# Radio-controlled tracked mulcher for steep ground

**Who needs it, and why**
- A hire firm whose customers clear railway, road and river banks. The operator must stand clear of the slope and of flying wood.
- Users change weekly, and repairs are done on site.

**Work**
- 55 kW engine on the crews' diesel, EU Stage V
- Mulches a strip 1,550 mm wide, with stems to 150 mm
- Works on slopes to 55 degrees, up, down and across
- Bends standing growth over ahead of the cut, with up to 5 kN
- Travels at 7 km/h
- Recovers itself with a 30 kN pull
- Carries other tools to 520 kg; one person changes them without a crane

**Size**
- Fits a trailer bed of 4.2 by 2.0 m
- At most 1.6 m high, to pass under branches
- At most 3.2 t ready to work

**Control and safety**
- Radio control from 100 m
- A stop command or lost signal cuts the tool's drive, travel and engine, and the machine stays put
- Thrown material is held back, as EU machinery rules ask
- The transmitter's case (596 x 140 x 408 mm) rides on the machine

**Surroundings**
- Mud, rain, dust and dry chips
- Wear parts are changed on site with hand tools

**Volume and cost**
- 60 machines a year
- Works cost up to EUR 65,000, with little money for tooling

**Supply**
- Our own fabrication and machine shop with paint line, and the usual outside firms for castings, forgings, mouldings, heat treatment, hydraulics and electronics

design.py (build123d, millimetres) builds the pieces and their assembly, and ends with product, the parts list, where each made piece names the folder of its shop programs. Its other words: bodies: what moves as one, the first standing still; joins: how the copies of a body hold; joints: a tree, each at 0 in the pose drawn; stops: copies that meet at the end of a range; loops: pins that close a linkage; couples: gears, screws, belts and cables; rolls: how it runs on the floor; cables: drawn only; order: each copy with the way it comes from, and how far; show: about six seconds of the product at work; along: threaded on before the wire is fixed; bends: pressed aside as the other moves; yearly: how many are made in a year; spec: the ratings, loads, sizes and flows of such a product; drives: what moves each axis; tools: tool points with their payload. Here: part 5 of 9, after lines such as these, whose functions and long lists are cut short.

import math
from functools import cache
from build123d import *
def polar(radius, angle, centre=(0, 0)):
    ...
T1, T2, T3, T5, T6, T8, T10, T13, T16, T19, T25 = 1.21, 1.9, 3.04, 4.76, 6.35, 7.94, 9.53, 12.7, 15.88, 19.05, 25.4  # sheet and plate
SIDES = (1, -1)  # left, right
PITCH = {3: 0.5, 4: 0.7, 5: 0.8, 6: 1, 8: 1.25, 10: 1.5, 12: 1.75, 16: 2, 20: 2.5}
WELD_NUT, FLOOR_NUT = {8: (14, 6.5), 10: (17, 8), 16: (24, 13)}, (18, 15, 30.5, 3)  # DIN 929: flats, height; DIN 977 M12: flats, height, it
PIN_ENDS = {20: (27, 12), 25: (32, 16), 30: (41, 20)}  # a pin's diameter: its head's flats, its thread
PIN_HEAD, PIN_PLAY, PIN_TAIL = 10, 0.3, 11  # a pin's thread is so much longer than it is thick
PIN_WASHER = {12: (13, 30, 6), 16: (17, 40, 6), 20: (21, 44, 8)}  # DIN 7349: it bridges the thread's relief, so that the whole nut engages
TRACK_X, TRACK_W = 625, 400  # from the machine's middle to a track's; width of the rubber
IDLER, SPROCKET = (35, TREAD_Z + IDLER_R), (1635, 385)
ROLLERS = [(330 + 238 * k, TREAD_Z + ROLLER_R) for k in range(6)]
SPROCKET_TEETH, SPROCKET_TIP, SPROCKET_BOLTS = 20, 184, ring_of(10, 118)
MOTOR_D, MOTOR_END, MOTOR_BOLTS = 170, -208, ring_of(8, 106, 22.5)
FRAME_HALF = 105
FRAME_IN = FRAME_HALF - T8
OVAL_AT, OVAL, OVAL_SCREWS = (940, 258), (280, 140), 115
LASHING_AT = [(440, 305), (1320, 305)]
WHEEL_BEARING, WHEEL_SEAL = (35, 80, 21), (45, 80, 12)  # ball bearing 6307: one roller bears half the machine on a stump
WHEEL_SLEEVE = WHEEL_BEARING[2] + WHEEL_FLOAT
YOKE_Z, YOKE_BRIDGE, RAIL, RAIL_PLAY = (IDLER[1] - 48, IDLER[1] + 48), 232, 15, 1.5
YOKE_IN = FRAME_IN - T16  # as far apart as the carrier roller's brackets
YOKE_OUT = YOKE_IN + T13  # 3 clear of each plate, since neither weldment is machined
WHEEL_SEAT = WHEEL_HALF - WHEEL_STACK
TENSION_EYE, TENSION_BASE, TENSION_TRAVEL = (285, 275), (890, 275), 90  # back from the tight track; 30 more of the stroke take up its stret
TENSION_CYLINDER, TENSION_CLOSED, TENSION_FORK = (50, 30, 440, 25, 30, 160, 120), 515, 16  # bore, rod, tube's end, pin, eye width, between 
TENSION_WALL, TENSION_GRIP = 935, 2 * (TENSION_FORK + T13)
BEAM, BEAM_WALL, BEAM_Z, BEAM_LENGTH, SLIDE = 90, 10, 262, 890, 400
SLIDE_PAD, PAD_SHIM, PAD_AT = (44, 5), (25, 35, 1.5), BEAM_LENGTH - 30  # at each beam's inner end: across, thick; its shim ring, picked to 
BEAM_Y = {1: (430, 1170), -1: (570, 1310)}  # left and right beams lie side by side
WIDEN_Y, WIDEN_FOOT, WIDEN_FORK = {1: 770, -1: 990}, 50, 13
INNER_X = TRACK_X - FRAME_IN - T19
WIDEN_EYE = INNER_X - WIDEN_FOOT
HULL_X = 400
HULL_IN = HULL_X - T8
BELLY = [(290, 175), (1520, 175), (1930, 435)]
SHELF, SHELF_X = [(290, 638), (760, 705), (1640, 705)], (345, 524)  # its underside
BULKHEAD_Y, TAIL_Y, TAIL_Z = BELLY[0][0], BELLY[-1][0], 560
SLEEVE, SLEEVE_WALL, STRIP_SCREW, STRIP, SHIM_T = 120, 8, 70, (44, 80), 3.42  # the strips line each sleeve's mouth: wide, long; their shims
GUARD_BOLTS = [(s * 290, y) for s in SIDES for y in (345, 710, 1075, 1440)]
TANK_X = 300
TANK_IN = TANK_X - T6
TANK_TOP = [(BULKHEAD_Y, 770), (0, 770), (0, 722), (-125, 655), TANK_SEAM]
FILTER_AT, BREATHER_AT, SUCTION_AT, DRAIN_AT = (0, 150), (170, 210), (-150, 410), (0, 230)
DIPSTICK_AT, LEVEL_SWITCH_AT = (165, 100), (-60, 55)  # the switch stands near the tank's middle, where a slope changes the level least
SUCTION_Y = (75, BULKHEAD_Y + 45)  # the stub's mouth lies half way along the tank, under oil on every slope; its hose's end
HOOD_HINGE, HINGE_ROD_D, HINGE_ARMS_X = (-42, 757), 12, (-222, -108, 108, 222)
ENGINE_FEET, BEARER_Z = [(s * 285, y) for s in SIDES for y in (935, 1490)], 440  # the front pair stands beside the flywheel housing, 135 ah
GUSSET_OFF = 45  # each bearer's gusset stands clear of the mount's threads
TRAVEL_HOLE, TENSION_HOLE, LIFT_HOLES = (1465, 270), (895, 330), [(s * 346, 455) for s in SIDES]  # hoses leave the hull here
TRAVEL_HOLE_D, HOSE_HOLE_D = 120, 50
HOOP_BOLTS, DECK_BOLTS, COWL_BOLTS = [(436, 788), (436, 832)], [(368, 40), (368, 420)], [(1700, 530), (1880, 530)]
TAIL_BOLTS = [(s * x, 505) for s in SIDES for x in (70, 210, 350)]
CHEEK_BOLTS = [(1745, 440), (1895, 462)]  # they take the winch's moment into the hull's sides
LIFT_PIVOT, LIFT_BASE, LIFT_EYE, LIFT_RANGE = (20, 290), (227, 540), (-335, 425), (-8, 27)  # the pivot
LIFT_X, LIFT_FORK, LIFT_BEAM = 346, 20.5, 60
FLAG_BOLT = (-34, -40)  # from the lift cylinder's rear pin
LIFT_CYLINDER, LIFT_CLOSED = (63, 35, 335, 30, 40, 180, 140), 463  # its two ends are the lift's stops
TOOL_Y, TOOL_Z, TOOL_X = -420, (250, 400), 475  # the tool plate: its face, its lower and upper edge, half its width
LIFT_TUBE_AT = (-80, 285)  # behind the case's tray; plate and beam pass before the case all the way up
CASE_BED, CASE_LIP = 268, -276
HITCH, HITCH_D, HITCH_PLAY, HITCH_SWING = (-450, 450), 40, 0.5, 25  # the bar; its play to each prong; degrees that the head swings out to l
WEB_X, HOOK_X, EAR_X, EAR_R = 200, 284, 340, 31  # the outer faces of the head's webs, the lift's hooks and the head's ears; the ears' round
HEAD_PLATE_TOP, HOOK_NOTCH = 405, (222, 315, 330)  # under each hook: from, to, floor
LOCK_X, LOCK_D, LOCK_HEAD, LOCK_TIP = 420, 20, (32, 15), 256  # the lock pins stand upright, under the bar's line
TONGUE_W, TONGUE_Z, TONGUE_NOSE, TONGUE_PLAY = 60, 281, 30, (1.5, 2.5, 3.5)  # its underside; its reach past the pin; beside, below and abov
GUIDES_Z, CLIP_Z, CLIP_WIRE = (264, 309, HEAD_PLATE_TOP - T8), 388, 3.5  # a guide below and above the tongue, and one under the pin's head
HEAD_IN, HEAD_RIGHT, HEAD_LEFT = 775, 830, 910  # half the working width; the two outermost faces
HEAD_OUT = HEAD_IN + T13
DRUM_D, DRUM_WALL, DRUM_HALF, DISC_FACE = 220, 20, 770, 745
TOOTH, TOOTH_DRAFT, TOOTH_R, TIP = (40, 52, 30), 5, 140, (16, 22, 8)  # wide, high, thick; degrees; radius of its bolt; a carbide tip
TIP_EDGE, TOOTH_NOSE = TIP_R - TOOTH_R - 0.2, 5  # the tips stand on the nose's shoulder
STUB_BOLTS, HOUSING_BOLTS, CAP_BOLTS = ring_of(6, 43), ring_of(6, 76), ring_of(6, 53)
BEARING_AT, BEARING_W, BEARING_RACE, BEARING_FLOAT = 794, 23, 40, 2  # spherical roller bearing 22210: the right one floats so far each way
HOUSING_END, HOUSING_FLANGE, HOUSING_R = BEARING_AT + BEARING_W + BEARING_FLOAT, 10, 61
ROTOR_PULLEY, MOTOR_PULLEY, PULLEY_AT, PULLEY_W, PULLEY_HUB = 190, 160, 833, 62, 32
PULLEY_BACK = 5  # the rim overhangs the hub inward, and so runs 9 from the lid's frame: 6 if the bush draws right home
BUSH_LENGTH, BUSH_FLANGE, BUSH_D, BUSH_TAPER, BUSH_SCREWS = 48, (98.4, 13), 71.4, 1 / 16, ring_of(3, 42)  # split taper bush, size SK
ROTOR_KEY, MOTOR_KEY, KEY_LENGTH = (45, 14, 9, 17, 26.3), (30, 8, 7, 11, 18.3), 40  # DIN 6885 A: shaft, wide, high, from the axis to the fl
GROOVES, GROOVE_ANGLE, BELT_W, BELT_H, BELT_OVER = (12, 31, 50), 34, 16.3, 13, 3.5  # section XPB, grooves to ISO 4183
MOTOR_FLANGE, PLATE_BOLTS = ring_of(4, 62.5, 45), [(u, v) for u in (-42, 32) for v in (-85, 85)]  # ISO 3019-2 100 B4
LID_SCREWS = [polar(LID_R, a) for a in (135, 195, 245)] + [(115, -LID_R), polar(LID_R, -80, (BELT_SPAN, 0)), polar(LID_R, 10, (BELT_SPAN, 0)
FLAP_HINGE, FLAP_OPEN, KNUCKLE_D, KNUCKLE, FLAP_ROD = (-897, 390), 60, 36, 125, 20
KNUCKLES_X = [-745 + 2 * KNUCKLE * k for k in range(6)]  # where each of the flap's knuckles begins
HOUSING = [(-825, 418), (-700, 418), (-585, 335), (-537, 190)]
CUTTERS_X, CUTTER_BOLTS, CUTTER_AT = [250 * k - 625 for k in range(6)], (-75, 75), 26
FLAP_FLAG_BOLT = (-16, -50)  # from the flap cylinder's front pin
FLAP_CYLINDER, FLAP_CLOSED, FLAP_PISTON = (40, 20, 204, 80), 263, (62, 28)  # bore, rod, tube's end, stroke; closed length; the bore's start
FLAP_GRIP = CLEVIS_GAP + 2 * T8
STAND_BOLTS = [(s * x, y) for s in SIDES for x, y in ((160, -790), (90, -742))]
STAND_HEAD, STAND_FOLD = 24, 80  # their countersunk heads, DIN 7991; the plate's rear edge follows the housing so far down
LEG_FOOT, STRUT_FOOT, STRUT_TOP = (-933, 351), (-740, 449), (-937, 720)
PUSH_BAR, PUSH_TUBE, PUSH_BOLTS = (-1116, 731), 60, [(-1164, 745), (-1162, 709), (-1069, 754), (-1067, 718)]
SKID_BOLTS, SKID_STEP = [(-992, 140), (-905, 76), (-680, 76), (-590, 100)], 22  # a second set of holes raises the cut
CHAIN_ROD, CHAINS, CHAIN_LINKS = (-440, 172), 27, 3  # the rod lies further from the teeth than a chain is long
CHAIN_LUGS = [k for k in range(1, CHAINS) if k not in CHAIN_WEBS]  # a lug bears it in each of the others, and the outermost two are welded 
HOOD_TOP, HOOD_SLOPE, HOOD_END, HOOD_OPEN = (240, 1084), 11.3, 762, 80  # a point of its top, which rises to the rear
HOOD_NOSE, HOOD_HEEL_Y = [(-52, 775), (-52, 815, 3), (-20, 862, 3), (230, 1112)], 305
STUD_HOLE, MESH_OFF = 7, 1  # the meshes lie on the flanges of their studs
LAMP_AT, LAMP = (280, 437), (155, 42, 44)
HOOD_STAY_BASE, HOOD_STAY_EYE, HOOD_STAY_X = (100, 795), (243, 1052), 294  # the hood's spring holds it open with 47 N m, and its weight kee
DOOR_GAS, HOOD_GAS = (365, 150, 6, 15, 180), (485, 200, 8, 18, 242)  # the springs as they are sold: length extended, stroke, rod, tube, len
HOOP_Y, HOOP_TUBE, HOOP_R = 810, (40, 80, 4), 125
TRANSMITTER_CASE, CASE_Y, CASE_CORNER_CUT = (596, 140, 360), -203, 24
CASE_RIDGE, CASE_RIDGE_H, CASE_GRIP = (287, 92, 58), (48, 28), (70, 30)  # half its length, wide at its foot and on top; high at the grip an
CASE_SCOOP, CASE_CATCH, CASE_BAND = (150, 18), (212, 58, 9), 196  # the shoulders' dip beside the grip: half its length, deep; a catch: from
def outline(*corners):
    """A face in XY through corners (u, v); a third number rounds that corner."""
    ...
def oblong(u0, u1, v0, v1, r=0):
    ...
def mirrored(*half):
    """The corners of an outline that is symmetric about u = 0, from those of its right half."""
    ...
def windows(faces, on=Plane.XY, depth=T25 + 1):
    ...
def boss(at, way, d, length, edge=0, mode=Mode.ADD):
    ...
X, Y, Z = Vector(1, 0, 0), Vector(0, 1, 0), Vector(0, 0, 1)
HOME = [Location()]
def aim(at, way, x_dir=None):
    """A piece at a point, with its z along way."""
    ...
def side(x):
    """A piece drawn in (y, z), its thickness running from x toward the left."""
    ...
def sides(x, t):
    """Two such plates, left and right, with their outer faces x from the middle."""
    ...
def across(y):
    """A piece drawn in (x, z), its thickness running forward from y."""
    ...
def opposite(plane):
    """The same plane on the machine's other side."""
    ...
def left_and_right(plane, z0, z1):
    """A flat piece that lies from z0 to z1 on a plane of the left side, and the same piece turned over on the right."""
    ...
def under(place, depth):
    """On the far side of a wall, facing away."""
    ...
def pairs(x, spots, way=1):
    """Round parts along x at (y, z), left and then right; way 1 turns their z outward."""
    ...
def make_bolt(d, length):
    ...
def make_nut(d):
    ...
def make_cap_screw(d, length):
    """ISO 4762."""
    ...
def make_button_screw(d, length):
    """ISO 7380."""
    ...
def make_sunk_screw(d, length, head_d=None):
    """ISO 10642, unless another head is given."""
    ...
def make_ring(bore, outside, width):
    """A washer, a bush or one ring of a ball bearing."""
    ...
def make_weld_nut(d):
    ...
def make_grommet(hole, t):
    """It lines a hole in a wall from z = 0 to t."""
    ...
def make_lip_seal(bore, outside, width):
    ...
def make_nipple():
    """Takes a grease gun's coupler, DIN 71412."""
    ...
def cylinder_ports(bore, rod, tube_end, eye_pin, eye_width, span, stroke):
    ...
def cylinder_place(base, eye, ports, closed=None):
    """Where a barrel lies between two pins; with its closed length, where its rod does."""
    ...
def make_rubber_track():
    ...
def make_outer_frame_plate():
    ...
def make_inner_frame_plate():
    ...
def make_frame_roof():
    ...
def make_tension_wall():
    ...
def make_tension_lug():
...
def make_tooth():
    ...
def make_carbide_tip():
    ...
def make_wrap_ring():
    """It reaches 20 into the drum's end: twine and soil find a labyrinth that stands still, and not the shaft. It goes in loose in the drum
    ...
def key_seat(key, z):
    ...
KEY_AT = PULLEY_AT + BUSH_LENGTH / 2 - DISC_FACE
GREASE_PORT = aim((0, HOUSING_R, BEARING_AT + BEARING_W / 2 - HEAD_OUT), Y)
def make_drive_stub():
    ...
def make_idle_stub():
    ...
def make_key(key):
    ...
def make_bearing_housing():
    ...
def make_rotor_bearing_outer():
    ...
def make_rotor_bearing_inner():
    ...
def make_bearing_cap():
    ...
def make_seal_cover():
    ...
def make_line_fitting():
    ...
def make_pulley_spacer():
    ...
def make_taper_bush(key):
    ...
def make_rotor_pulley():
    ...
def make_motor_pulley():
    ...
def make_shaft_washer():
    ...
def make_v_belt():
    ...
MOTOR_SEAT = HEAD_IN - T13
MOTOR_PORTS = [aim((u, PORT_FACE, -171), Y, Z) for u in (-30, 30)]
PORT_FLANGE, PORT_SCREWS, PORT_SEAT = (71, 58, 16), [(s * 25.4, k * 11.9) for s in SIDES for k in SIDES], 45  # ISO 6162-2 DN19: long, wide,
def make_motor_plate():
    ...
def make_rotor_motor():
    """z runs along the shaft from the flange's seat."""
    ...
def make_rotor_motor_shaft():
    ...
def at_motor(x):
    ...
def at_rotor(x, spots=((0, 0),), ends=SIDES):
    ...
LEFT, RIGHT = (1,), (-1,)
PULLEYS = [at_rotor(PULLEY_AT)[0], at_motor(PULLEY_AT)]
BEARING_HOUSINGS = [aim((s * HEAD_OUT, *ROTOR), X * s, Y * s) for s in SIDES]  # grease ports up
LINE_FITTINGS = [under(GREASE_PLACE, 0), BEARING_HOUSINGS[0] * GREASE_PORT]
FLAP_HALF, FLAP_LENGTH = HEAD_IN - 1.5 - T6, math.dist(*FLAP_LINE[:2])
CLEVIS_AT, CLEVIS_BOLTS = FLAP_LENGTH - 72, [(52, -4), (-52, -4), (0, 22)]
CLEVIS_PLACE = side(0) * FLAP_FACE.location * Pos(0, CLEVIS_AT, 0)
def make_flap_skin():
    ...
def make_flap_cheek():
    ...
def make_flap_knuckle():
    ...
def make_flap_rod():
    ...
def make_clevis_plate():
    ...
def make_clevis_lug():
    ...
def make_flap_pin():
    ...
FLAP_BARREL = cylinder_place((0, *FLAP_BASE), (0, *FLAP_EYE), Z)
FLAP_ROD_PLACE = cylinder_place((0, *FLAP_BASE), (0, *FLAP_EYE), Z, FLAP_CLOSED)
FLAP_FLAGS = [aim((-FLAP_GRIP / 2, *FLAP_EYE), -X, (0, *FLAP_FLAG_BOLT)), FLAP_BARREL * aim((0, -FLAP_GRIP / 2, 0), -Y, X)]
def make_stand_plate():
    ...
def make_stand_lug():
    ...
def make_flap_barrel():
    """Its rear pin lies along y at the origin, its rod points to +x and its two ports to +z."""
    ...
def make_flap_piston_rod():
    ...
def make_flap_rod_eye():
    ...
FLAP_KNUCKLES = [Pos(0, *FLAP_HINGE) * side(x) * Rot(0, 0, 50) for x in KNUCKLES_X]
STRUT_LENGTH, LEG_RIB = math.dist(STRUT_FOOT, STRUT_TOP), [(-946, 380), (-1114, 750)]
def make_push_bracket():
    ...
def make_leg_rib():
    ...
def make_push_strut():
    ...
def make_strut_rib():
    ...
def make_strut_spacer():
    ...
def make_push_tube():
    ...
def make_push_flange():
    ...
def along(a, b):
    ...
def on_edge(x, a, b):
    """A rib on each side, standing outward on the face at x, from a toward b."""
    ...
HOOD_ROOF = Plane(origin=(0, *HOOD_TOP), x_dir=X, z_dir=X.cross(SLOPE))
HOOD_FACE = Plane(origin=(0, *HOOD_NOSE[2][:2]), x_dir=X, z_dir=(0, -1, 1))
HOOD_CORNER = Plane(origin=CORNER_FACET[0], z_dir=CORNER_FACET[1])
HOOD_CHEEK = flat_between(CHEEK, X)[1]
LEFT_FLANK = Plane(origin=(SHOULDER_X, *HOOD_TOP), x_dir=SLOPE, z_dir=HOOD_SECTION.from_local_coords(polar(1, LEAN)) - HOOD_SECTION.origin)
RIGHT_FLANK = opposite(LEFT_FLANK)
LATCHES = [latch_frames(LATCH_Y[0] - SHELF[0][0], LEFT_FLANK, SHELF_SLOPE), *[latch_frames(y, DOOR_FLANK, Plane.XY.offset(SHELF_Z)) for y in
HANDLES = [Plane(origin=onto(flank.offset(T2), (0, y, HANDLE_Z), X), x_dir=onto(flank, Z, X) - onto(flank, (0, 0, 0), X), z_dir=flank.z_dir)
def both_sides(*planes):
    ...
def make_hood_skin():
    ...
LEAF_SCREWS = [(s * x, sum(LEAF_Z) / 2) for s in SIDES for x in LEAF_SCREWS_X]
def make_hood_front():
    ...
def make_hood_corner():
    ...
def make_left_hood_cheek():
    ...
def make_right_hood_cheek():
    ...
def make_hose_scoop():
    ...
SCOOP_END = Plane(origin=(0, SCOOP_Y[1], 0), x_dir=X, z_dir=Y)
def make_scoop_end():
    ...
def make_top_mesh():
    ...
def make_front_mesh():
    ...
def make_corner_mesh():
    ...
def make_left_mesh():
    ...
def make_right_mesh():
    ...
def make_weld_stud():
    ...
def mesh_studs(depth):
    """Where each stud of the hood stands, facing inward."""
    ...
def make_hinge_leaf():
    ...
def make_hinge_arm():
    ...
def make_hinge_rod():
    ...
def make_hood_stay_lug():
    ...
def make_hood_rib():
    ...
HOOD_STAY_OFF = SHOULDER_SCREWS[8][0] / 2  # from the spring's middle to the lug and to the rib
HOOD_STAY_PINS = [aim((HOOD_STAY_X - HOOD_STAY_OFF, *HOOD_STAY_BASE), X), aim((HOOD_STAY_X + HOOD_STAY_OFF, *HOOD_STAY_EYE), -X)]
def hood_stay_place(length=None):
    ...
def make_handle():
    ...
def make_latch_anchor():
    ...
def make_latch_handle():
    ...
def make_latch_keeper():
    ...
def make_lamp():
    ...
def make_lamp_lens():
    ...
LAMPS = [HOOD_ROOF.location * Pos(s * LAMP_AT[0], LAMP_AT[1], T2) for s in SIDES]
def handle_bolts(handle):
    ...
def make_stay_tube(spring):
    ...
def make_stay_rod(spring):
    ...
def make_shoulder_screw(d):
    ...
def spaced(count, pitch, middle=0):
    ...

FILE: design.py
def case_ridge():
    """One half of the ridge along the case's top: it falls from the grip to the end, and its flanks lean in."""
    (half, foot, top), (near, far), high = CASE_RIDGE, CASE_RIDGE_H, TRANSMITTER_CASE[2]
    low, grip = high - CASE_SCOOP[1] - 5, CASE_GRIP[0]
    with BuildPart(mode=Mode.PRIVATE) as ridge:
        extrude(Plane.XZ * outline((grip - 10, low), (half + 2, low), (half - 2, high + far, 26), (grip + 3, high + near + 2, 24)), foot / 2, both=True)
        extrude(Plane.YZ * outline(*mirrored((foot / 2, low), (top / 2, high + near + 2))), 2 * half, mode=Mode.INTERSECT)
        fillet([edge for face in ridge.faces().filter_by(lambda face: abs(face.normal_at().Y) > 0.9) for edge in face.edges() if edge.center().Z > low + 1], 20)
    return ridge.solid()


def catch_room(play):
    x, wide, low = CASE_CATCH
    return Solid.make_box(wide + 2 * play, 200, 100, Plane((x - wide / 2 - play, -100, TRANSMITTER_CASE[2] + low)))


@cache
def make_transmitter_case():
    wide, deep, high = TRANSMITTER_CASE
    (dip, down), cut = CASE_SCOOP, CASE_CORNER_CUT

    def plan(inset):
        x, y = wide / 2 - inset, deep / 2 - inset
        return outline(*mirrored((x - cut, -y), (x, cut - y), (x, y - cut), (x - cut, y)))

    with BuildPart() as case:
        extrude(plan(0), high)
        fillet(case.faces().filter_by(Axis.Z).edges(), 9)
        windows([outline(*mirrored((dip - 24, high - down, 20), (dip + 12, high + 10)))], Plane.XZ, deep)  # room for the hand
        half = case_ridge().cut(catch_room(1))
        add([half, half.rotate(Axis.Z, 180)])
        windows([oblong(-wide, wide, -5, 2 * high).cut(oblong(2 - wide / 2, wide / 2 - 2, 2, 2 * high))], Plane.XZ, 1)  # the seam between its halves
        bands = plan(-5).cut(plan(3)).cut(oblong(-CASE_BAND, CASE_BAND, -deep, deep), oblong(-wide, wide, cut - deep / 2, deep / 2 - cut))
        extrude([Pos(0, 0, z) * face for face in bands.faces() for z in spaced(8, 34, high / 2 - 12)], 7, mode=Mode.SUBTRACT)  # moulded ribs run round its corners
        for s in SIDES:
            windows([oblong(x - 2, x + 2, 12, high - 12) for x in (6 - CASE_BAND, CASE_BAND - 6)], Plane.XZ.offset(s * deep / 2), 2)
    return case.part


GRIP_Z = TRANSMITTER_CASE[2] + CASE_RIDGE_H[0] - CASE_GRIP[1] / 2 - 2


@cache
def make_case_handle():
    half, d = CASE_GRIP
    with BuildPart() as grip:  # its ends follow the ridge
        boss((-half - 30, 0, GRIP_Z), X, d, 2 * half + 60)
        add([case_ridge().rotate(Axis.Z, turn) for turn in (0, 180)], mode=Mode.SUBTRACT)
    return grip.part


@cache
def make_case_catch():
    with BuildPart() as catch:  # it lies flush in the ridge
        add(case_ridge())
        add(catch_room(0), mode=Mode.INTERSECT)
    return catch.part


CASE_PLACE = Pos(0, CASE_Y, CASE_BED)
PORT_PLACES = [at_motor(MOTOR_SEAT) * at for at in MOTOR_PORTS]
HOSE_ENDS = [at * Pos(0, 0, PORT_SEAT) for at in PORT_PLACES]


# ==== Words for the product
S235, S355, DC01, WEAR = "mild steel S235", "structural steel S355", "steel DC01", "wear steel 450 HB"
C45, CRMO, IRON, BRONZE, ALU = "steel C45", "alloy steel 42CrMo4", "cast iron", "phosphor bronze", "aluminium 5052-H32"
STAINLESS, EPDM, MESH = "stainless steel 304", "rubber EPDM", "#55585c paint"
GREY, RED, BLACK, ZINC, BARE = "#34383d paint", "#d0141c paint", "#1c1d1f paint", "zinc steel", "steel"  # RAL 7021, RAL 3020
WHEEL_BALLS = "deep groove ball bearing 6307-2RS C3, 35 x 80 x 21, sealed and greased"
TRAVEL_DRIVE = "track drive: 30 cm3 piston motor, 20:1 planetary gearbox, spring-applied brake, 400 bar"
ROTOR_DRIVE = "axial piston motor 30 cm3, 350 bar, with flushing valve and front bearing, flange ISO 3019-2 100 B4, ports ISO 6162-2 DN19"

ENGINE = "four-cylinder turbo diesel, 2.2 l, 55 kW, 270 N m at 1800 rpm, Stage V, 12 V, SAE 5 housing, SAE 7.5 flywheel, SAE A side drive"
PUMP_SPLINE = "14-tooth SAE C shaft, 12/24 pitch"
PUMPS = f"triple closed-circuit piston pump, 34 + 28 + 28 cm3, 400 bar, 12 V proportional controls, SAE C four-bolt flange, {PUMP_SPLINE}"
FAN_DRIVE = "reversing hydraulic fan drive: 8 cm3 gear motor with 12 V speed and reversing valve, SAE A flange, seven blades 500 mm, finger guard"
WINCH_DRIVE = "hydraulic recovery winch 36 kN: orbital motor, planetary gear, holding brake, 15 m of 10 mm rope"
LIFT_RAM = "hydraulic cylinder 63/35 x 140 with hose-burst valve, eye ends for 30 mm pins, 200 bar"
VALVE_BLOCK = "cartridge valve manifold, 12 V, 250 bar: the lift's load-holding valve and two float valves that bypass it, track tension, brake release and winch"
FLAP_RAM = "hydraulic cylinder 40/20 x 80 with lock and 110 bar shock valves, fork and eye for 20 mm pins, 200 bar"
DOOR_STAY = "gas spring with eyes 6/15, stroke 150, length 365, 300 N"
HOOD_STAY = "gas spring with eyes 8/18, stroke 200, length 485, 400 N"
EXPANSION_TANK = "translucent coolant expansion tank 1.5 l, with a neck M40 x 3 and a low-level switch"
FUEL_FILLER = "weld-on filler neck 60 mm with non-spill vented bayonet cap, relief at 10 kPa"  # its valves let air in, and hold the fuel on a slope
TRANSMITTER = "radio transmitter 2.4 GHz with its own battery, display and stop button, in its carrying case"


def thread(male, d, start, end, pitch=None):
    return {"male": male, "d": d, "pitch": pitch or PITCH[d], "from": list(start), "to": list(end)}


def stud(d, z0, z1, pitch=None):
    return thread(True, d, (0, 0, z0), (0, 0, z1), pitch)


def bore(d, start, end, pitch=None):
    return thread(False, d, start, end, pitch)


def port_threads(cylinder):
    return [bore(12, at, at - Z * 10, 1.5) for at in cylinder_ports(*cylinder)]


def pin_thread(d, grip, length=None):
    m = PIN_ENDS[d][1]
    return stud(m, -grip - 5, -grip - (length or m + PIN_TAIL))


def made(folder, material, finish, *threads, **more):
    return {"folder": folder, "material": material, "finish": finish, **({"threads": list(threads)} if threads else {}), **more}


def bought(name, material, finish, grams, *threads, **more):
    return {"bought": name, "material": material, "finish": finish, "grams": grams, **({"threads": list(threads)} if threads else {}), **more}


def bolt(d, length, finish=ZINC):
    return bought(f"hex flange bolt M{d} x {length}, class 8.8, zinc plated, DIN 6921, with locking patch", "steel, class 8.8", finish, round(d * d * (length + 2.2 * d) / 165), stud(d, 0, -length))


def weld_nut(d):
    return bought(f"hexagon weld nut M{d}, DIN 929", "mild steel", "steel", round(d**3 / 100), bore(d, (0, 0, 0), (0, 0, WELD_NUT[d][1])))

def pin_washer(d):
    return bought("heavy washer DIN 7349 {} x {} x {}, zinc plated".format(*PIN_WASHER[d]), "steel", ZINC, round(d**3 / 85))


def grommet(hole, t):
    return bought(f"rubber grommet for a {hole} mm hole, {round(t)} mm panel", "rubber EPDM", "black rubber", round(hole * (t + 10) / 80), flexible=True)


def nut(d):
    return bought(f"serrated flange nut M{d}, class 8, zinc plated, DIN 6923", "steel, class 8", ZINC, round(d**3 / 85), bore(d, (0, 0, 0), (0, 0, d)))


def rubber_mount(d, high, m, stud_length, grams):
    return bought(f"rubber buffer mount {d} x {high} M{m}, stud {stud_length} mm and tapped hole", "rubber CR", "black rubber", grams, stud(m, 0, -stud_length), bore(m, (0, 0, high), (0, 0, high - m)))


def cap(d, length):
    return {"bought": f"ISO4762 M{d}x{length}"}


def button(d, length):
    return {"bought": f"ISO7380 M{d}x{length}", "finish": ZINC}


def of(piece, *numbers):
    """Copies of a piece: numbers, or (first, last) for a run of them; without any, the only one."""
    return [f"{piece}-{k}" for n in numbers or (1,) for k in (range(n[0], n[1] + 1) if isinstance(n, tuple) else (n,))]


def join(how, copy, others):
    return [[copy, other, how] for other in others]


def each(how, these, those):
    return [[a, b, how] for a, b in zip(these, those)]


def put(copies, *moves):
    """A step of assembly; the moves lead from its place outward."""
    if len(moves) == 1:
        return {"put": copies, "from": [round(v, 4) for v in Vector(moves[0]).normalized()], "travel": round(Vector(moves[0]).length)}
    return {"put": copies, **({"path": [list(move) for move in moves]} if moves else {})}


def outward(place, far):
    """A move along a place's own z."""
    return tuple(round(v, 2) for v in Plane(place).z_dir * far)


def group(name, *steps):
    return {"group": name, "steps": list(steps)}


def hinge(name, on, moves, at, axis, **more):
    return {"name": name, "type": "hinge", "on": on, "moves": moves, "at": list(at), "axis": list(axis), **more}


def slide(name, on, moves, at, axis, low, high, **more):
    return {"name": name, "type": "slide", "on": on, "moves": moves, "at": list(at), "axis": list(axis), "range": [low, high], **more}


def drive(joint, fixed, moving, rated, peak, speed, brake=False):
    return {"joint": joint, "by": [fixed, moving], "rated": rated, "peak": peak, "speed": speed, "brake": brake}


if __name__ == "__main__":
    assembly = Compound(children=[
        *[place * make_rubber_track() for place in [side(s * TRACK_X) for s in SIDES]],  # Rubber track
        *[place * make_outer_frame_plate() for place in sides(TRACK_X + FRAME_HALF, T8)],  # Outer frame plate
        *[place * make_inner_frame_plate() for place in sides(INNER_X + T19, T19)],  # Inner frame plate
        *[place * make_frame_roof() for place in [side(s * TRACK_X) for s in SIDES]],  # Frame roof
        *[place * make_tension_wall() for place in [Pos(s * TRACK_X, 0, 0) * across(TENSION_WALL + T19) for s in SIDES]],  # Tension wall
        *[place * make_tension_lug() for place in [Pos(s * TRACK_X, *TENSION_BASE) * at for s in SIDES for at in sides(TENSION_FORK + T13, T13)]],  # Tension lug
        *[place * make_yoke_rail() for place in [aim((s * TRACK_X + k * (FRAME_IN - RAIL / 2), 0, z), Y, X) for s in SIDES for k in SIDES for z in (YOKE_Z[0] - RAIL / 2 - RAIL_PLAY, YOKE_Z[1] + RAIL / 2 + RAIL_PLAY)]],  # Yoke rail
        *[place * make_carrier_bracket() for place in [Pos(s * TRACK_X, 0, 0) * at for s in SIDES for at in sides(FRAME_IN, T16)]],  # Carrier bracket
        *[place * make_slide_beam() for place in BEAMS],  # Slide beam
        *[place * make_ring(*PAD_SHIM) for place in BEAM_ENDS],  # Pad shim
        *[place * make_slide_pad() for place in [at * Pos(0, 0, PAD_SHIM[2]) for at in BEAM_ENDS]],  # Slide pad
        *[place * make_widening_lug() for place in [aim((s * WIDEN_EYE, WIDEN_Y[s], BEAM_Z + z), Z, X * s) for s in SIDES for z in (-WIDEN_FORK - T10, WIDEN_FORK)]],  # Widening lug
        *[place * make_oval_cover() for place in [Pos(0, *OVAL_AT) * at for at in sides(TRACK_X + FRAME_HALF + T5, T5)]],  # Oval cover
        *[place * make_button_screw(8, 16) for place in pairs(TRACK_X + FRAME_HALF + T5, [(OVAL_AT[0] + k * OVAL_SCREWS, OVAL_AT[1]) for k in SIDES])],  # Oval cover screw
        *[place * make_lashing_swivel() for place in LASHINGS],  # Lashing swivel
        *[place * make_lashing_ring() for place in LASHINGS],  # Lashing ring
        *[place * make_nut(16) for place in pairs(TRACK_X + FRAME_IN, LASHING_AT, -1)],  # Nut M16
        *[place * make_track_roller() for place in ROLLER_HUBS + CARRIER_HUBS],  # Track roller
        *[place * make_roller_axle() for place in ROLLER_HUBS],  # Roller axle
        *[place * make_ring(WHEEL_BEARING[0], 49.6, WHEEL_BEARING[2]) for place in in_wheels(0)],  # Wheel bearing inner
        *[place * make_ring(49.8, *WHEEL_BEARING[1:]) for place in in_wheels(0)],  # Wheel bearing outer
        *[place * make_lip_seal(*WHEEL_SEAL) for place in in_wheels(WHEEL_SLEEVE + 0.5)],  # Wheel seal
        *[place * make_roller_sleeve() for place in both_ends(ROLLER_HUBS, WHEEL_SEAT + WHEEL_SLEEVE)],  # Roller sleeve
        *[place * make_idler_sleeve() for place in both_ends(IDLER_HUBS + CARRIER_HUBS, WHEEL_SEAT + WHEEL_SLEEVE)],  # Idler sleeve
        *[place * make_axle_shim() for place in axle_shims(ROLLER_HUBS, FRAME_IN, -90) + axle_shims(IDLER_HUBS, YOKE_IN, 180) + axle_shims(CARRIER_HUBS, YOKE_IN, 90)],  # Axle shim
        *[place * make_bolt(16, 30) for place in pairs(TRACK_X + FRAME_HALF, ROLLERS)],  # Short bolt M16
        *[place * make_bolt(16, 40) for place in pairs(INNER_X, ROLLERS, -1)],  # Inner roller bolt
        *[place * make_bolt(16, 40) for place in both_ends(CARRIER_HUBS, FRAME_IN)],  # Inner roller bolt
        *[place * make_idler_hub() for place in IDLER_HUBS],  # Idler hub
        *[place * make_idler_disc() for place in [hub * Pos(0, 0, -T25 / 2) for hub in IDLER_HUBS]],  # Idler disc
        *[place * make_idler_axle() for place in IDLER_HUBS + CARRIER_HUBS],  # Idler axle
        *[place * make_yoke_arm() for place in [aim((s * TRACK_X + k * YOKE_OUT, *IDLER), X * k, Y) for s in SIDES for k in SIDES]],  # Yoke arm
        *[place * make_yoke_bridge() for place in [Pos(s * TRACK_X, 0, 0) * across(YOKE_BRIDGE) for s in SIDES]],  # Yoke bridge
        *[place * make_yoke_lug() for place in [Pos(s * TRACK_X, *TENSION_EYE) * at for s in SIDES for at in sides(TENSION_FORK + T13, T13)]],  # Yoke lug
        *[place * make_sunk_screw(16, 35) for place in both_ends(IDLER_HUBS, YOKE_OUT - 0.2)],  # Idler screw
        *[place * make_tension_barrel() for place in TENSIONERS],  # Tension barrel
        *[place * make_tension_rod() for place in [cylinder_place((s * TRACK_X, *TENSION_BASE), (s * TRACK_X, *TENSION_EYE), Z, TENSION_CLOSED) for s in SIDES]],  # Tension rod
        *[place * make_tension_pin() for place in pairs(TRACK_X + TENSION_FORK + T13, [TENSION_BASE])],  # Tension pin
        *[place * make_tension_pin() for place in pairs(TRACK_X + TENSION_FORK + T13, [TENSION_EYE])],  # Tension pin
        *[place * make_ring(*PIN_WASHER[16]) for place in pairs(TRACK_X - TENSION_GRIP / 2, [TENSION_BASE], -1)],  # Tension pin washer
        *[place * make_ring(*PIN_WASHER[16]) for place in pairs(TRACK_X - TENSION_GRIP / 2, [TENSION_EYE], -1)],  # Tension pin washer
        *[place * make_nut(16) for place in pairs(TRACK_X - TENSION_GRIP / 2 - PIN_WASHER[16][2], [TENSION_BASE], -1)],  # Nut M16
        *[place * make_nut(16) for place in pairs(TRACK_X - TENSION_GRIP / 2 - PIN_WASHER[16][2], [TENSION_EYE], -1)],  # Nut M16
        *[place * make_travel_motor() for place in MOTORS],  # Travel motor
        *[place * make_travel_hub() for place in HUBS],  # Travel hub
        *[place * make_bolt(16, 40) for place in [at * aim((u, v, INNER_X - TRACK_X), -Z) for at in MOTORS for u, v in MOTOR_BOLTS]],  # Travel motor bolt
        *[place * make_sprocket() for place in [at * Pos(0, 0, -T25 / 2) for at in HUBS]],  # Sprocket
        *[place * make_bolt(12, 45) for place in [at * Pos(u, v, T25 / 2) for at in HUBS for u, v in SPROCKET_BOLTS]],  # Sprocket bolt
        side(0) * make_hull_floor(),  # Hull floor-1
        across(BULKHEAD_Y + T8) * make_bulkhead(),  # Bulkhead-1
        side(HULL_IN) * make_left_hull_side(),  # Left hull side-1
        side(-HULL_X) * make_right_hull_side(),  # Right hull side-1
        *[place * make_sleeve() for place in [Pos(0, y, z) * side(0) for y, z in SLEEVES]],  # Sleeve
        *[place * make_sleeve_pad() for place in [Pos(0, BEAM_Y[s][0], BEAM_Z + SLEEVE / 2) for s in SIDES]],  # Sleeve pad
        side(0) * make_tail_deck(),  # Tail deck-1
        *[place * make_widening_pad() for place in [aim((-s * HULL_IN, WIDEN_Y[s], BEAM_Z), X * s, Y) for s in SIDES]],  # Widening pad
        *[place * make_widening_lug() for place in [aim((-s * WIDEN_BASE, WIDEN_Y[s], BEAM_Z + z), Z, X * -s) for s in SIDES for z in (-WIDEN_FORK - T10, WIDEN_FORK)]],  # Widening lug
        *[place * make_engine_bearer() for place in [aim((x, y, BEARER_Z - T13), Z, X * x) for x, y in ENGINE_FEET]],  # Engine bearer
        *[place * make_bearer_gusset() for place in [aim((math.copysign(HULL_IN, x), y + GUSSET_OFF + math.copysign(T10 / 2, x), BEARER_Z - T13), Y * -x, X * x) for x, y in ENGINE_FEET]],  # Bearer gusset
        aim((SUCTION_AT[0], SUCTION_Y[0], SUCTION_AT[1]), Y) * make_suction_stub(),  # Suction stub-1
        side(0) * make_tank_bottom(),  # Tank bottom-1
        *[place * make_tank_side() for place in sides(TANK_X, T6)],  # Tank side
        side(0) * make_tank_top(),  # Tank top-1
        side(0) * make_case_tray(),  # Case tray-1
        *[place * make_tank_boss() for place in [Pos(*BREATHER_AT, TANK_TOP[0][1]), DRAIN_PLACE, under(OIL_DRAIN_PLACE, 0), *[Pos(*at, TANK_TOP[0][1]) for at in (DIPSTICK_AT, LEVEL_SWITCH_AT)]]],  # Tank boss
        WELL_PLACE * make_drain_well(),  # Drain well-1
        Pos(*FILTER_AT, TANK_TOP[0][1]) * make_filter_boss(),  # Filter boss-1
        *[place * make_hinge_lug() for place in [side(x + math.copysign(T10 / 2 + T5 / 2 + 1, x) - T5 / 2) for x in HINGE_ARMS_X]],  # Hinge lug
        *[place * make_pivot_boss() for place in LIFT_PIVOTS],  # Pivot boss
        *[place * make_cylinder_pad() for place in [Pos(0, *LIFT_BASE) * at for at in sides(TANK_X + T25, T25)]],  # Cylinder pad
        *[place * make_cylinder_spacer() for place in pairs(HULL_IN, [LIFT_BASE], -1)],  # Cylinder spacer
        side(0) * make_left_shelf(),  # Left shelf-1
        side(0) * make_right_shelf(),  # Right shelf-1
        *[place * make_hoop_seat() for place in left_and_right(Plane.XY.offset(SHELF[-1][1] - T19), 0, T19)],  # Hoop seat
        *[place * make_bearer_gusset() for place in [aim((s * HULL_X, HOOP_Y - s * T10 / 2, SHELF[-1][1] - T19), Y * s, X * -s) for s in SIDES]],  # Bearer gusset
        side(0) * make_apron(),  # Apron-1
        *[place * make_floor_weld_nut() for place in [Pos(x, y, BELLY[0][1] + T8) for x, y in GUARD_BOLTS]],  # Floor weld nut
        *[place * make_weld_nut(10) for place in [under(SHELF_UNDER.location * Pos(s * x, v), 0) for s in SIDES for x, v in DECK_BOLTS] + [aim((x, TAIL_Y - T8, z), -Y) for x, z in TAIL_BOLTS]],  # Hull weld nut
        DRAIN_PLACE * Pos(0, 0, T13) * make_ring(20.2, 24, 1.5),  # Drain ring-1
        DRAIN_PLACE * Pos(0, 0, T13 + 1.5) * make_drain_plug(),  # Drain plug-1
        OIL_DRAIN_PLACE * make_oil_drain(),  # Oil drain-1
        *[place * make_weld_nut(16) for place in pairs(HULL_IN, CHEEK_BOLTS, -1)],  # Cheek weld nut
        *[place * make_grommet(TRAVEL_HOLE_D, T8) for place in pairs(HULL_IN, [TRAVEL_HOLE])],  # Large grommet
        *[place * make_grommet(HOSE_HOLE_D, T8) for place in pairs(HULL_IN, [TENSION_HOLE]) + [across(BULKHEAD_Y + T8) * Pos(at) for at in LIFT_HOLES]],  # Grommet
        Pos(0, 0, BELLY[0][1] - T6) * make_belly_guard(),  # Belly guard-1
        *[place * make_bolt(12, 30) for place in [aim((x, y, BELLY[0][1] - T6), -Z) for x, y in GUARD_BOLTS]],  # Bolt M12
        *[place * make_wear_shim() for place in [at * Rot(90, 0, 0) for at in STRIPS]],  # Wear shim
        *[place * make_wear_strip() for place in [at * Rot(90, 0, 0) for at in STRIPS]],  # Wear strip
        *[place * make_bolt(8, 16) for place in [at * Pos(STRIP_SCREW, 0, SHIM_T + T3) for at in STRIPS]],  # Short bolt M8
        *[place * make_widening_barrel() for place in WIDENERS],  # Widening barrel
        *[place * make_widening_rod() for place in WIDENERS],  # Widening rod
        *[place * make_fork_pin() for place in upright(-WIDEN_BASE, 1)],  # Fork pin
        *[place * make_fork_pin() for place in upright(WIDEN_EYE, 1)],  # Fork pin
        *[place * make_ring(*PIN_WASHER[12]) for place in upright(-WIDEN_BASE, -1)],  # Fork pin washer
        *[place * make_ring(*PIN_WASHER[12]) for place in upright(WIDEN_EYE, -1)],  # Fork pin washer
        *[place * make_nut(12) for place in upright(-WIDEN_BASE, -1, PIN_WASHER[12][2])],  # Nut M12
        *[place * make_nut(12) for place in upright(WIDEN_EYE, -1, PIN_WASHER[12][2])],  # Nut M12
        across(TOOL_Y + T19) * make_tool_plate(),  # Tool plate-1
        *[place * make_hitch_hook() for place in sides(HOOK_X, T19)],  # Hitch hook
        *[place * make_hitch_tongue() for place in [at * Pos(0, 0, TONGUE_Z) for at in LOCKS]],  # Hitch tongue
        Pos(0, TOOL_Y + T19 + LIFT_BEAM / 2, LIFT_PIVOT[1]) * side(0) * make_lift_beam(),  # Lift beam-1
        Pos(0, *LIFT_TUBE_AT) * side(0) * make_lift_tube(),  # Lift tube-1
        *[place * make_lift_arm() for place in sides(ARM_IN + T10, T10) + sides(ARM_OUT, T10)],  # Lift arm
        *[place * make_pivot_tube() for place in pairs(TANK_X + 1, [LIFT_PIVOT])],  # Pivot tube
        *[place * make_ring(30.05, 34.05, 30) for place in pairs(TANK_X + 2, [LIFT_PIVOT]) + pairs(HULL_IN - 2, [LIFT_PIVOT], -1)],  # Pivot bush
        *[place * make_pivot_pin() for place in pairs(HULL_X + T13, [LIFT_PIVOT])],  # Pivot pin
        *[place * make_lift_base_pin() for place in pairs(HULL_X, [LIFT_BASE])],  # Lift base pin
        *[place * make_pin_flag() for place in FLAGS],  # Pin flag
        *[place * make_bolt(8, 16) for place in [at * Pos(math.hypot(*FLAG_BOLT), 0, T6) for at in FLAGS]],  # Short bolt M8
        *[place * make_lift_eye_pin() for place in pairs(ARM_IN, [LIFT_EYE], -1)],  # Lift eye pin
        *[place * make_ring(*PIN_WASHER[20]) for place in pairs(TANK_IN - T13, [LIFT_PIVOT], -1)],  # Lift pin washer
        *[place * make_ring(*PIN_WASHER[20]) for place in pairs(ARM_OUT, [LIFT_EYE])],  # Lift pin washer
        *[place * make_nut(20) for place in pairs(TANK_IN - T13 - PIN_WASHER[20][2], [LIFT_PIVOT], -1)],  # Lift pin nut
        *[place * make_nut(20) for place in pairs(ARM_OUT + PIN_WASHER[20][2], [LIFT_EYE])],  # Lift pin nut
        *[place * make_lift_barrel() for place in LIFTERS],  # Lift barrel
        *[place * make_lift_rod() for place in [cylinder_place((s * LIFT_X, *LIFT_BASE), (s * LIFT_X, *LIFT_EYE), -Z, LIFT_CLOSED) for s in SIDES]],  # Lift rod
        side(0) * make_head_housing(),  # Head housing-1
        *[place * make_housing_knuckle() for place in [Pos(0, *FLAP_HINGE) * side(x + KNUCKLE + 1) for x in KNUCKLES_X[:-1]]],  # Housing knuckle
        Pos(0, *FLAP_HINGE) * side(-HEAD_IN) * make_short_knuckle(),  # Short knuckle-1
        Pos(0, *FLAP_HINGE) * side(KNUCKLES_X[-1] + KNUCKLE + 1) * make_long_knuckle(),  # Long knuckle-1
        side(-HEAD_OUT) * make_right_head_side(),  # Right head side-1
        side(HEAD_IN) * make_left_head_side(),  # Left head side-1
        side(0) * TUBE_FRAME * make_head_tube(),  # Head tube-1
        *[place * make_head_web() for place in sides(WEB_X, T13)],  # Head web
        *[place * make_chain_lug() for place in [side(SPACERS_X[k] + CHAIN_GAP / 2) for k in CHAIN_LUGS]],  # Chain lug
        across(TOOL_Y) * make_head_plate(),  # Head plate-1
        *[place * make_hitch_ear() for place in sides(EAR_X, T13)],  # Hitch ear
        Pos(0, *HITCH) * side(0) * make_hitch_bar(),  # Hitch bar-1
        side(0) * make_hitch_cap(),  # Hitch cap-1
        *[place * make_pin_guide() for place in [at * Pos(0, 0, z) for at in LOCKS for z in GUIDES_Z]],  # Pin guide
        *[place * make_lock_pin() for place in [at * Pos(0, 0, HEAD_PLATE_TOP) for at in LOCKS]],  # Lock pin
        *[place * make_spring_cotter() for place in [at * Pos(0, 0, CLIP_Z) * Rot(0, 90 - 90 * s, 0) for at, s in zip(LOCKS, SIDES)]],  # Spring cotter
        *[place * make_eye_screw() for place in [aim((s * EAR_X, *HITCH), X * s, Z) for s in SIDES] + [at * Pos(0, 0, HEAD_PLATE_TOP + LOCK_HEAD[1]) for at in LOCKS]],  # Eye screw
        *[place * make_pin_chain() for place in [pin_chain_place(s) for s in SIDES]],  # Pin chain
        on_case(HEAD_OUT) * make_belt_case_upper(),  # Belt case upper-1
        on_case(HEAD_OUT) * make_belt_case_lower(),  # Belt case lower-1
        *[place * make_frame_post() for place in [on_case(HEAD_OUT) * Pos(at) for at in POSTS]],  # Frame post
        on_case(FRAME_X) * make_lid_frame(),  # Lid frame-1
        *[place * make_sunk_screw(6, 16) for place in [on_case(FRAME_X + T8 - 0.08) * Pos(at) for at in POSTS]],  # Frame screw
        GREASE_PLACE * make_grease_cup(),  # Grease cup-1
        flat_between(DEFLECTOR_FRONT, X)[1].location * make_deflector_front(),  # Deflector front-1
        flat_between(DEFLECTOR_TOP, Z)[1].location * make_deflector_top(),  # Deflector top-1
        side(-HEAD_RIGHT) * make_bearing_guard_lower(),  # Bearing guard lower-1
        side(-HEAD_RIGHT) * make_bearing_guard_upper(),  # Bearing guard upper-1
        MOTOR_END_PLACE * make_tension_stop(),  # Tension stop-1
        GREASE_PLACE * Pos(0, 0, 12) * make_nipple(),  # Grease nipple-1
        on_case(HEAD_LEFT - T3) * make_belt_lid(),  # Belt lid-1
        *[place * make_button_screw(8, 12) for place in [on_case(HEAD_LEFT) * Pos(u, v) for u, v in LID_SCREWS]],  # Lid screw
        *[place * make_counter_cutter() for place in [side(0) * HOUSING_FRONT.location * Pos(x, CUTTER_AT, -T8 - T13) for x in CUTTERS_X]],  # Counter cutter
        *[place * make_bolt(12, 20) for place in [side(0) * HOUSING_FRONT.location * Pos(u, v) for u, v in CUTTER_SPOTS]],  # Cutter bolt
        *[place * make_skid_runner() for place in sides(HEAD_RIGHT, SKID_W)],  # Skid runner
        *[place * make_skid_plate() for place in sides(HEAD_OUT + T8, T8)],  # Skid plate
        *[place * make_skid_rib() for place in [aim((s * (HEAD_OUT + T8), y, z), (X * s).cross(Vector(0, *polar(1, a))), X * s) * Pos(0, 0, -T8 / 2) for s in SIDES for y, z, a in SKID_RIBS]],  # Skid rib
        *[place * make_bolt(12, 20) for place in pairs(HEAD_OUT + T8, SKID_BOLTS)],  # Skid bolt
        Pos(0, *CHAIN_ROD) * side(0) * make_chain_rod(),  # Chain rod-1
        *[place * make_chain_spacer() for place in [Pos(0, *CHAIN_ROD) * side(x) for x in SPACERS_X]],  # Chain spacer
        *[place * make_chain() for place in [Pos(0, *CHAIN_ROD) * side(x) for x in CHAINS_X]],  # Chain
        *[place * make_bolt(8, 16) for place in pairs(HEAD_OUT, [CHAIN_ROD])],  # Short bolt M8
        ROTOR_PLACE * make_rotor_drum(),  # Rotor drum-1
        *[place * make_rotor_disc() for place in at_rotor(DISC_FACE)],  # Rotor disc
        *[place * make_tool_holder() for place in TOOL_PLACES],  # Tool holder
        *[place * make_depth_limiter() for place in TOOL_PLACES],  # Depth limiter
        *[place * make_tooth() for place in [at * TOOTH_PLACE for at in TOOL_PLACES]],  # Tooth
        *[place * make_carbide_tip() for place in [at * TOOTH_PLACE * Pos(s * (TIP[0] / 2 + 0.5), TIP_EDGE, TOOTH[2]) for at in TOOL_PLACES for s in SIDES]],  # Carbide tip

        *[place * make_cap_screw(12, 55) for place in [at * aim((-HOLDER_BACK, TOOTH_R, 0), -X) for at in TOOL_PLACES]],  # Tooth bolt
        *[place * make_drive_stub() for place in at_rotor(DISC_FACE, ends=LEFT)],  # Drive stub
        *[place * make_idle_stub() for place in at_rotor(DISC_FACE, ends=RIGHT)],  # Idle stub
        *[place * make_cap_screw(12, 45) for place in at_rotor(DISC_FACE + 20, STUB_BOLTS)],  # Socket screw M12
        *[place * make_bearing_housing() for place in BEARING_HOUSINGS],  # Bearing housing
        *[place * make_wrap_ring() for place in at_rotor(HEAD_IN - T25)],  # Wrap ring
        *[place * make_bolt(12, 45) for place in at_rotor(HEAD_OUT + HOUSING_FLANGE, HOUSING_BOLTS)],  # Bearing housing bolt
        *[place * make_lip_seal(60, 80, 8) for place in at_rotor(HEAD_OUT - 4.5) + at_rotor(BEARING_AT + BEARING_W + 1, ends=LEFT)],  # Rotor seal
        *[place * make_rotor_bearing_outer() for place in at_rotor(BEARING_AT)],  # Rotor bearing outer
        *[place * make_ring(70, 89.8, BEARING_FLOAT) for place in at_rotor(BEARING_AT - BEARING_FLOAT, ends=LEFT)],  # Bearing shim
        *[place * make_rotor_bearing_inner() for place in at_rotor(BEARING_AT)],  # Rotor bearing inner
        *[place * make_bearing_cap() for place in at_rotor(HOUSING_END, ends=RIGHT)],  # Bearing cap
        *[place * make_seal_cover() for place in at_rotor(HOUSING_END, ends=LEFT)],  # Seal cover
        *[place * make_bolt(6, 16) for place in at_rotor(HOUSING_END + T5, CAP_BOLTS, RIGHT)],  # Bearing cap bolt
        *[place * make_button_screw(6, 20) for place in at_rotor(HOUSING_END + 8, CAP_BOLTS, LEFT)],  # Seal cover bolt
        BEARING_HOUSINGS[1] * GREASE_PORT * make_nipple(),  # Grease nipple-2
        *[place * make_line_fitting() for place in LINE_FITTINGS],  # Line fitting
        *[place * make_pulley_spacer() for place in at_rotor(BEARING_AT + BEARING_W, ends=LEFT)],  # Pulley spacer
        at_rotor(DISC_FACE)[0] * key_seat(ROTOR_KEY, KEY_AT) * make_key(ROTOR_KEY),  # Rotor key-1
        *[place * make_rotor_pulley() for place in at_rotor(PULLEY_AT, ends=LEFT)],  # Rotor pulley
        *[place * make_shaft_washer() for place in at_rotor(PULLEY_AT + BUSH_LENGTH, ends=LEFT)],  # Shaft washer
        *[place * make_bolt(16, 30) for place in at_rotor(PULLEY_AT + BUSH_LENGTH + T6, ends=LEFT)],  # Short bolt M16
        at_motor(MOTOR_SEAT) * make_motor_plate(),  # Motor plate-1
        *[place * make_bolt(12, 25) for place in [at_motor(MOTOR_SEAT) * aim((u, v, 0), -Z) for u, v in PLATE_BOLTS]],  # Mount bolt
        MOTOR_END_PLACE * Pos(0, -T13 / 2, T10) * make_bolt(6, 45),  # Belt tension bolt-1
        at_motor(MOTOR_SEAT) * make_rotor_motor(),  # Rotor motor-1
        at_motor(MOTOR_SEAT) * make_rotor_motor_shaft(),  # Rotor motor shaft-1
        *[place * make_cap_screw(10, 30) for place in [at_motor(MOTOR_SEAT - 18) * aim((u, v, 0), -Z) for u, v in MOTOR_FLANGE]],  # Motor screw
        at_motor(PULLEY_AT) * key_seat(MOTOR_KEY, BUSH_LENGTH / 2) * make_key(MOTOR_KEY),  # Motor key-1
        at_motor(PULLEY_AT) * make_motor_pulley(),  # Motor pulley-1
        PULLEYS[0] * make_taper_bush(ROTOR_KEY),  # Rotor bush-1
        PULLEYS[1] * make_taper_bush(MOTOR_KEY),  # Motor bush-1
        *[place * make_cap_screw(8, 30) for place in [at * Pos(u, v, BUSH_LENGTH) for at in PULLEYS for u, v in BUSH_SCREWS]],  # Bush screw
        at_motor(PULLEY_AT + BUSH_LENGTH) * make_ring(11, 40, 4),  # Motor washer-1
        at_motor(PULLEY_AT + BUSH_LENGTH + 4) * make_bolt(10, 25),  # Motor end bolt-1
        *[place * make_v_belt() for place in [on_case(PULLEY_AT - PULLEY_BACK + z) for z in GROOVES]],  # V belt
        side(0) * make_flap_skin(),  # Flap skin-1
        *[place * make_flap_cheek() for place in sides(FLAP_HALF + T6, T6)],  # Flap cheek
        *[place * make_flap_knuckle() for place in FLAP_KNUCKLES],  # Flap knuckle
        *[place * make_nipple() for place in [at * aim((0, KNUCKLE_D / 2, KNUCKLE / 2), Y) for at in FLAP_KNUCKLES]],  # Grease nipple
        *[place * make_nipple() for place in [at * EYE_NIPPLE for at in LIFTERS]],  # Grease nipple
        Pos(0, *FLAP_HINGE) * side(0) * make_flap_rod(),  # Flap rod-1
        *[place * make_bolt(12, 25) for place in pairs(HEAD_OUT, [FLAP_HINGE])],  # Flap rod bolt
        CLEVIS_PLACE * make_clevis_plate(),  # Clevis plate-1
        *[place * make_clevis_lug() for place in sides(FLAP_GRIP / 2, T8)],  # Clevis lug
        *[place * make_bolt(12, 30) for place in [CLEVIS_PLACE * Pos(u, v, T6) for u, v in CLEVIS_BOLTS]],  # Bolt M12
        *[place * make_nut(12) for place in [CLEVIS_PLACE * aim((u, v, -T6), -Z) for u, v in CLEVIS_BOLTS]],  # Nut M12
        side(0) * make_stand_plate(),  # Stand plate-1
        side(0) * make_stand_lug(),  # Stand lug-1
        *[place * make_sunk_screw(12, 35, STAND_HEAD) for place in [aim((x, y, HOUSING[0][1] - T8 + 0.2), -Z) for x, y in STAND_BOLTS]],  # Stand bolt
        *[place * make_nut(12) for place in [Pos(x, y, HOUSING[0][1] + T13) for x, y in STAND_BOLTS]],  # Nut M12
        FLAP_BARREL * make_flap_barrel(),  # Flap barrel-1
        FLAP_ROD_PLACE * make_flap_piston_rod(),  # Flap piston rod-1
        FLAP_ROD_PLACE * Pos(FLAP_CLOSED, 0, 0) * make_flap_rod_eye(),  # Flap rod eye-1
        *[place * make_flap_pin() for place in FLAP_FLAGS],  # Flap pin
        *[place * make_pin_flag() for place in FLAP_FLAGS],  # Pin flag
        *[place * make_bolt(8, 16) for place in [at * Pos(math.hypot(*FLAP_FLAG_BOLT), 0, T6) for at in FLAP_FLAGS]],  # Short bolt M8
        *[place * make_push_bracket() for place in sides(HEAD_OUT + T10, T10)],  # Push bracket
        *[place * make_leg_rib() for place in on_edge(HEAD_OUT + T10, *LEG_RIB)],  # Leg rib
        *[place * make_push_strut() for place in [at * along(STRUT_FOOT, STRUT_TOP) for at in sides(HEAD_IN, T10)]],  # Push strut
        *[place * make_strut_rib() for place in on_edge(HEAD_IN, STRUT_FOOT, STRUT_TOP)],  # Strut rib
        *[place * make_strut_spacer() for place in pairs(HEAD_IN, [STRUT_TOP])],  # Strut spacer
        Pos(0, *PUSH_BAR) * side(0) * Rot(0, 0, 5) * make_push_tube(),  # Push tube-1
        *[place * make_push_flange() for place in sides(HEAD_OUT, T10)],  # Push flange
        *[place * make_bolt(12, 35) for place in pairs(HEAD_OUT - T10, PUSH_BOLTS, -1) + pairs(HEAD_IN - T10, [STRUT_FOOT], -1)],  # Push bar bolt
        *[place * make_sunk_screw(12, 40) for place in pairs(HEAD_IN + 0.16, [LEG_FOOT], -1)],  # Leg screw
        *[place * make_bolt(12, 45) for place in pairs(HEAD_OUT + T10, [STRUT_TOP])],  # Strut bolt
        *[place * make_nut(12) for place in pairs(HEAD_OUT + T10, [*PUSH_BOLTS, LEG_FOOT]) + pairs(HEAD_OUT, [STRUT_FOOT]) + pairs(HEAD_IN - T10, [STRUT_TOP], -1)],  # Nut M12
        *[place * make_hood_skin() for place in HOME],  # Hood skin
        *[place * make_hood_front() for place in HOME],  # Hood front
        *[place * make_hood_corner() for place in left_and_right(HOOD_CORNER, 0, T2)],  # Hood corner
        HOOD_CHEEK.location * make_left_hood_cheek(),  # Left hood cheek-1
        opposite(HOOD_CHEEK).location * make_right_hood_cheek(),  # Right hood cheek-1
        *[place * make_hose_scoop() for place in HOME],  # Hose scoop
        SCOOP_END.location * make_scoop_end(),  # Scoop end-1
        *[place * make_weld_stud() for place in mesh_studs(0)],  # Mesh stud
        *[place * make_top_mesh() for place in left_and_right(HOOD_ROOF, -MESH_OFF - T1, -MESH_OFF)],  # Top mesh
        HOOD_FACE.location * make_front_mesh(),  # Front mesh-1
        *[place * make_corner_mesh() for place in left_and_right(HOOD_CORNER, -MESH_OFF - T1, -MESH_OFF)],  # Corner mesh
        LEFT_FLANK.location * make_left_mesh(),  # Left mesh-1
        RIGHT_FLANK.location * make_right_mesh(),  # Right mesh-1
        *[place * make_nut(6) for place in mesh_studs(MESH_OFF + T1)],  # Mesh nut
        across(HOOD_NOSE[0][0] + T8) * make_hinge_leaf(),  # Hinge leaf-1
        *[place * make_hinge_arm() for place in [Pos(0, *HOOD_HINGE) * side(x) for x in HINGE_ARMS_X]],  # Hinge arm
        *[place * make_ring(8.4, 28, 2) for place in [across(HOOD_NOSE[0][0] - T2) * Pos(at) for at in LEAF_SCREWS]],  # Leaf washer
        *[place * make_button_screw(8, 12) for place in [across(HOOD_NOSE[0][0] - T2 - 2) * Pos(at) for at in LEAF_SCREWS]],  # Lid screw
        Pos(0, *HOOD_HINGE) * side(0) * make_hinge_rod(),  # Hinge rod-1
        *[place * make_bolt(6, 12) for place in pairs(TANK_X, [HOOD_HINGE])],  # Hinge rod bolt
        side(HOOD_STAY_X - HOOD_STAY_OFF - T13) * make_hood_stay_lug(),  # Hood stay lug-1
        side(HOOD_STAY_X + HOOD_STAY_OFF) * make_hood_rib(),  # Hood rib-1
        hood_stay_place() * make_stay_tube(HOOD_GAS),  # Hood stay tube-1
        hood_stay_place(HOOD_GAS[0]) * make_stay_rod(HOOD_GAS),  # Hood stay rod-1
        *[place * make_shoulder_screw(8) for place in HOOD_STAY_PINS],  # Hood stay screw
        *[place * make_handle() for place in both_sides(HANDLES[0])],  # Handle
        *[place * make_handle() for place in both_sides(HANDLES[1])],  # Handle
        *[place * make_bolt(6, 12) for place in handle_bolts(HANDLES[0])],  # Handle bolt
        *[place * make_bolt(6, 12) for place in handle_bolts(HANDLES[1])],  # Handle bolt
        *[place * make_latch_anchor() for place in both_sides(*[latch[0] for latch in LATCHES])],  # Latch anchor
        *[place * make_latch_handle() for place in both_sides(*[latch[1] for latch in LATCHES])],  # Latch handle
        *[place * make_latch_keeper() for place in both_sides(LATCHES[0][2])],  # Latch keeper
        *[place * make_latch_keeper() for place in both_sides(*[latch[2] for latch in LATCHES[1:]])],  # Latch keeper
        *[place * make_nut(6) for place in [under(at, T2) for at in both_sides(LATCHES[0][2])]],  # Hinge nut
        *[place * make_nut(6) for place in [under(at, T2) for at in both_sides(*[latch[2] for latch in LATCHES[1:]])]],  # Hinge nut
        *[place * make_lamp() for place in LAMPS],  # Lamp
        *[place * make_lamp_lens() for place in [at * Pos(0, 0, 18 + LAMP[2] / 2) * Rot(90 - HOOD_SLOPE, 0, 0) * Pos(0, 0, LAMP[1] / 2) for at in LAMPS]],  # Lamp lens
